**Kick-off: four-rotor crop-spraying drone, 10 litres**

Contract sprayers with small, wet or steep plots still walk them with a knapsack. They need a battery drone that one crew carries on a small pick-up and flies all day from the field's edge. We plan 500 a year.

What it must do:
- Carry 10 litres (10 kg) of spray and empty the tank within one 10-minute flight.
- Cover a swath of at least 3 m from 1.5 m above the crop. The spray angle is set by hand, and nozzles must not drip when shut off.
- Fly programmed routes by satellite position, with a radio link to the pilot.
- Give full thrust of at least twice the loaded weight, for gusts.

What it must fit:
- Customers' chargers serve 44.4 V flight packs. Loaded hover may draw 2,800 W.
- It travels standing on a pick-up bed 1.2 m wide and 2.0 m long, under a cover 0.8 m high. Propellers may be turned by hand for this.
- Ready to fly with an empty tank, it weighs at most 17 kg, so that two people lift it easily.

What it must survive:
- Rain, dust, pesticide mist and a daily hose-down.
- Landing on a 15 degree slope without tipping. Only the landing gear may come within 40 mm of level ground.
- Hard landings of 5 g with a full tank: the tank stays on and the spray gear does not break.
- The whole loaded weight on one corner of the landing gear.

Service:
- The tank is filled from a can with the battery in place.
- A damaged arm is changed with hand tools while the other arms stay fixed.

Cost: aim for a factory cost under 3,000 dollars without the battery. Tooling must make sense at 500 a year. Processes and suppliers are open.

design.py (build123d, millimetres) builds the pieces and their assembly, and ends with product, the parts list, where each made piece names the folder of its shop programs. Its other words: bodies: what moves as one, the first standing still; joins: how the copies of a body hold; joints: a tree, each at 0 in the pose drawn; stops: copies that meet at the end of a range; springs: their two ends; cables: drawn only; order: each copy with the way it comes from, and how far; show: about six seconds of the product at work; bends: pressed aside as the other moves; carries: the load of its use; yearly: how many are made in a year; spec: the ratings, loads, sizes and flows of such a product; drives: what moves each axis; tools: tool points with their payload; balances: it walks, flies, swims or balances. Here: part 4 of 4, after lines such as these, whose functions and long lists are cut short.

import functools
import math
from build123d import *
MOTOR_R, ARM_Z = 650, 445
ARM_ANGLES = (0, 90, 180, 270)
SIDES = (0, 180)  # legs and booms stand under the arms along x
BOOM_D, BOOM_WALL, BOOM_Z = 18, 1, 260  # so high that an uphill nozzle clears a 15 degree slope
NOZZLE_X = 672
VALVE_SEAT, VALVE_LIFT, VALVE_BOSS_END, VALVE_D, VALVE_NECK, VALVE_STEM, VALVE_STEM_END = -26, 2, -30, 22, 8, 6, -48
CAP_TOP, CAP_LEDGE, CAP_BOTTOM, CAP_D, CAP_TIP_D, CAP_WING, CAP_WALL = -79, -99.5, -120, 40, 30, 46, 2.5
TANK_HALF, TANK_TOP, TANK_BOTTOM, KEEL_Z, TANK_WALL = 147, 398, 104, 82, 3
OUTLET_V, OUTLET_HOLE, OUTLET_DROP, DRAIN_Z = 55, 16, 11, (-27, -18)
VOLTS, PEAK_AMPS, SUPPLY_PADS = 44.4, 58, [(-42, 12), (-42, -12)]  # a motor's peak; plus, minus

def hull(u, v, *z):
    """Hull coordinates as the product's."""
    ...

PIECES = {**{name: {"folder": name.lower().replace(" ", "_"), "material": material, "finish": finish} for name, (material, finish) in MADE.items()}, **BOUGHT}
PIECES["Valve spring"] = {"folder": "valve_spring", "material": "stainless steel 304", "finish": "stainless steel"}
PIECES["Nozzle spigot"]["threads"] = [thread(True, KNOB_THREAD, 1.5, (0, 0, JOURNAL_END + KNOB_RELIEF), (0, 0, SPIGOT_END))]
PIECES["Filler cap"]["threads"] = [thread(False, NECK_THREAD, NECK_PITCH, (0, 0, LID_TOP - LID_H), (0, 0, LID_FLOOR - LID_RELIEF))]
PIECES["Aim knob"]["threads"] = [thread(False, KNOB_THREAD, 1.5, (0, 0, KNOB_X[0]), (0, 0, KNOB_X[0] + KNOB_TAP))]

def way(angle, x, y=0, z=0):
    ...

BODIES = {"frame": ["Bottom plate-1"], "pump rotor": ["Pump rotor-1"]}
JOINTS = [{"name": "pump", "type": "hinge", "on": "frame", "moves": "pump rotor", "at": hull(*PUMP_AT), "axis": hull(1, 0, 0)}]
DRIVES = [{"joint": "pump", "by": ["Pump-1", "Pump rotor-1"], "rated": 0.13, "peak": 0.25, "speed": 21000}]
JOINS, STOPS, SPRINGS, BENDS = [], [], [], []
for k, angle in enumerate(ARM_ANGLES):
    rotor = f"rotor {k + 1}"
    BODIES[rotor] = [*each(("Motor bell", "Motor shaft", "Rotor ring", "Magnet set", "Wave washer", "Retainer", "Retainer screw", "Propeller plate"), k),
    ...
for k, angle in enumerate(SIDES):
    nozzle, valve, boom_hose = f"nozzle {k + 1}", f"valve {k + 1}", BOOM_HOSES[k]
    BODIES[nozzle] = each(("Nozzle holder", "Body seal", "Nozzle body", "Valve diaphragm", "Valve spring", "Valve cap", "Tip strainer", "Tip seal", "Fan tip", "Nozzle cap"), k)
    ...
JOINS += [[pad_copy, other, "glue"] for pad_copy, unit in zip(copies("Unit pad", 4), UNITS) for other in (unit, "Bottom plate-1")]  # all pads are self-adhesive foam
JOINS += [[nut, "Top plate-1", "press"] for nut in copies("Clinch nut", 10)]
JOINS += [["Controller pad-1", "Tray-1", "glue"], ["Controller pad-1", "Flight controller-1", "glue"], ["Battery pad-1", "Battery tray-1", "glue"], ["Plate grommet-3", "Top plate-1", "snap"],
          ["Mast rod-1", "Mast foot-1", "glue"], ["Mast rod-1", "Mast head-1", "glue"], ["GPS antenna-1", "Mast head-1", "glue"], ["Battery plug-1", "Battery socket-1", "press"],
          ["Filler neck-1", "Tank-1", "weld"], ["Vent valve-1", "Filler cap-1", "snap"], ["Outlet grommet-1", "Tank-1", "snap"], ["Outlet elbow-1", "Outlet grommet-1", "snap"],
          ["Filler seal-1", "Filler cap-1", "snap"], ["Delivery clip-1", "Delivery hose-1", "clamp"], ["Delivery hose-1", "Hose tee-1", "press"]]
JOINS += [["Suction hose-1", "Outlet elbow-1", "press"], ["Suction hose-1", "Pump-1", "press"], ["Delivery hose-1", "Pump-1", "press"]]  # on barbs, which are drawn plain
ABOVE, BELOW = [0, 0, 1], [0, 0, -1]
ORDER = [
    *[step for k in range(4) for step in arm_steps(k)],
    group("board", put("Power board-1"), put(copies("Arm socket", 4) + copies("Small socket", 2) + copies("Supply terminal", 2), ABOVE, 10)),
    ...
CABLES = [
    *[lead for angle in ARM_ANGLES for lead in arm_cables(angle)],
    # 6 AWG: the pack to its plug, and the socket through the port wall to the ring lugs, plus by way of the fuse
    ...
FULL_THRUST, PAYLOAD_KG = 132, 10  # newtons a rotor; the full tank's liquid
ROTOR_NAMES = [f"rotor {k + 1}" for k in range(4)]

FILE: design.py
product = {
    "name": "Four-rotor crop-spraying drone, 10 L", "yearly": 500, "balances": True,
    "pieces": PIECES, "bodies": BODIES, "joins": JOINS, "joints": JOINTS, "stops": STOPS, "springs": SPRINGS, "bends": BENDS, "drives": DRIVES,
    "tools": [{"on": "Tank-1", "at": [0, 0, 230], "payload_kg": PAYLOAD_KG}],
    # Battery rail: one 12S pack, 44.4 V (50.4 full, 39 at the least under load); 65 A in a loaded hover, 200 A at full thrust and 234 A at the motors' peak, for seconds. 6 AWG leads run
    #   through the anti-spark plug, the only isolator, to two screw terminals on the power board. There is no stop button: the radio disarms the motors. The 300 A fuse beside
    #   the battery socket opens only on a short, and the pack has no cut-out: the flight controller lands on low voltage, and a charger tends each cell by the balance socket.
    # Rotors 1 to 4: an XT60 on the board and two 12 AWG leads each (58 A peak) to the 80 A speed controller in the pod, three phase leads on bullet plugs to the stator,
    #   and a throttle lead from the flight controller. No brakes or encoders: the controllers sense the windings.
    # Pump: XT30 on the board behind a 5 A fuse, 1.4 A; its speed signal comes from the expansion unit.
    # 5 V rail, 3 A: from the power module (XT30 behind a 2 A fuse) to the flight controller, and on by their own leads to the expansion unit, receiver, telemetry radio and
    #   satellite antenna; the lamp unit hangs on the power module.
    "cables": CABLES,
    "order": ORDER,
    "carries": [{"on": ["Tank-1"], "newtons": 9.81 * PAYLOAD_KG}],
    "spec": {
        "grams": 13600,
        "volts": VOLTS, "watts": 2800, "run_hours": 0.17,
        "loads": [{"on": f"Motor pod-{k + 1}", "newtons": FULL_THRUST, "way": ABOVE, "at": way(a, MOTOR_R, 0, ARM_Z)} for k, a in enumerate(ARM_ANGLES[:2])],  # the other two mirror these
        "flows": [{"of": "water", "bar": 3.5, "in": hull(0, OUTLET_V, KEEL_Z + 2), "out": way(a, NOZZLE_X, 0, BOOM_Z + CAP_BOTTOM + 5),
                   "open": {f"valve {k + 1}": VALVE_LIFT}, "shut": {f"valve {k + 1}": 0}, "bore": 1.5} for k, a in enumerate(SIDES)]},
    "show": [
        {"move": {"aim 1": 35, "aim 2": 35}, "seconds": 0.8}, {"move": {"aim 1": 0, "aim 2": 0}, "seconds": 0.6},
        {"move": dict.fromkeys(ROTOR_NAMES, 720), "seconds": 1.2},
        {"move": {**dict.fromkeys(ROTOR_NAMES, 1080), "pump": 360, "valve 1": VALVE_LIFT, "valve 2": VALVE_LIFT}, "seconds": 0.4, "steady": True},
        {"move": {**dict.fromkeys(ROTOR_NAMES, 3960), "pump": 3240}, "seconds": 3, "steady": True}]}
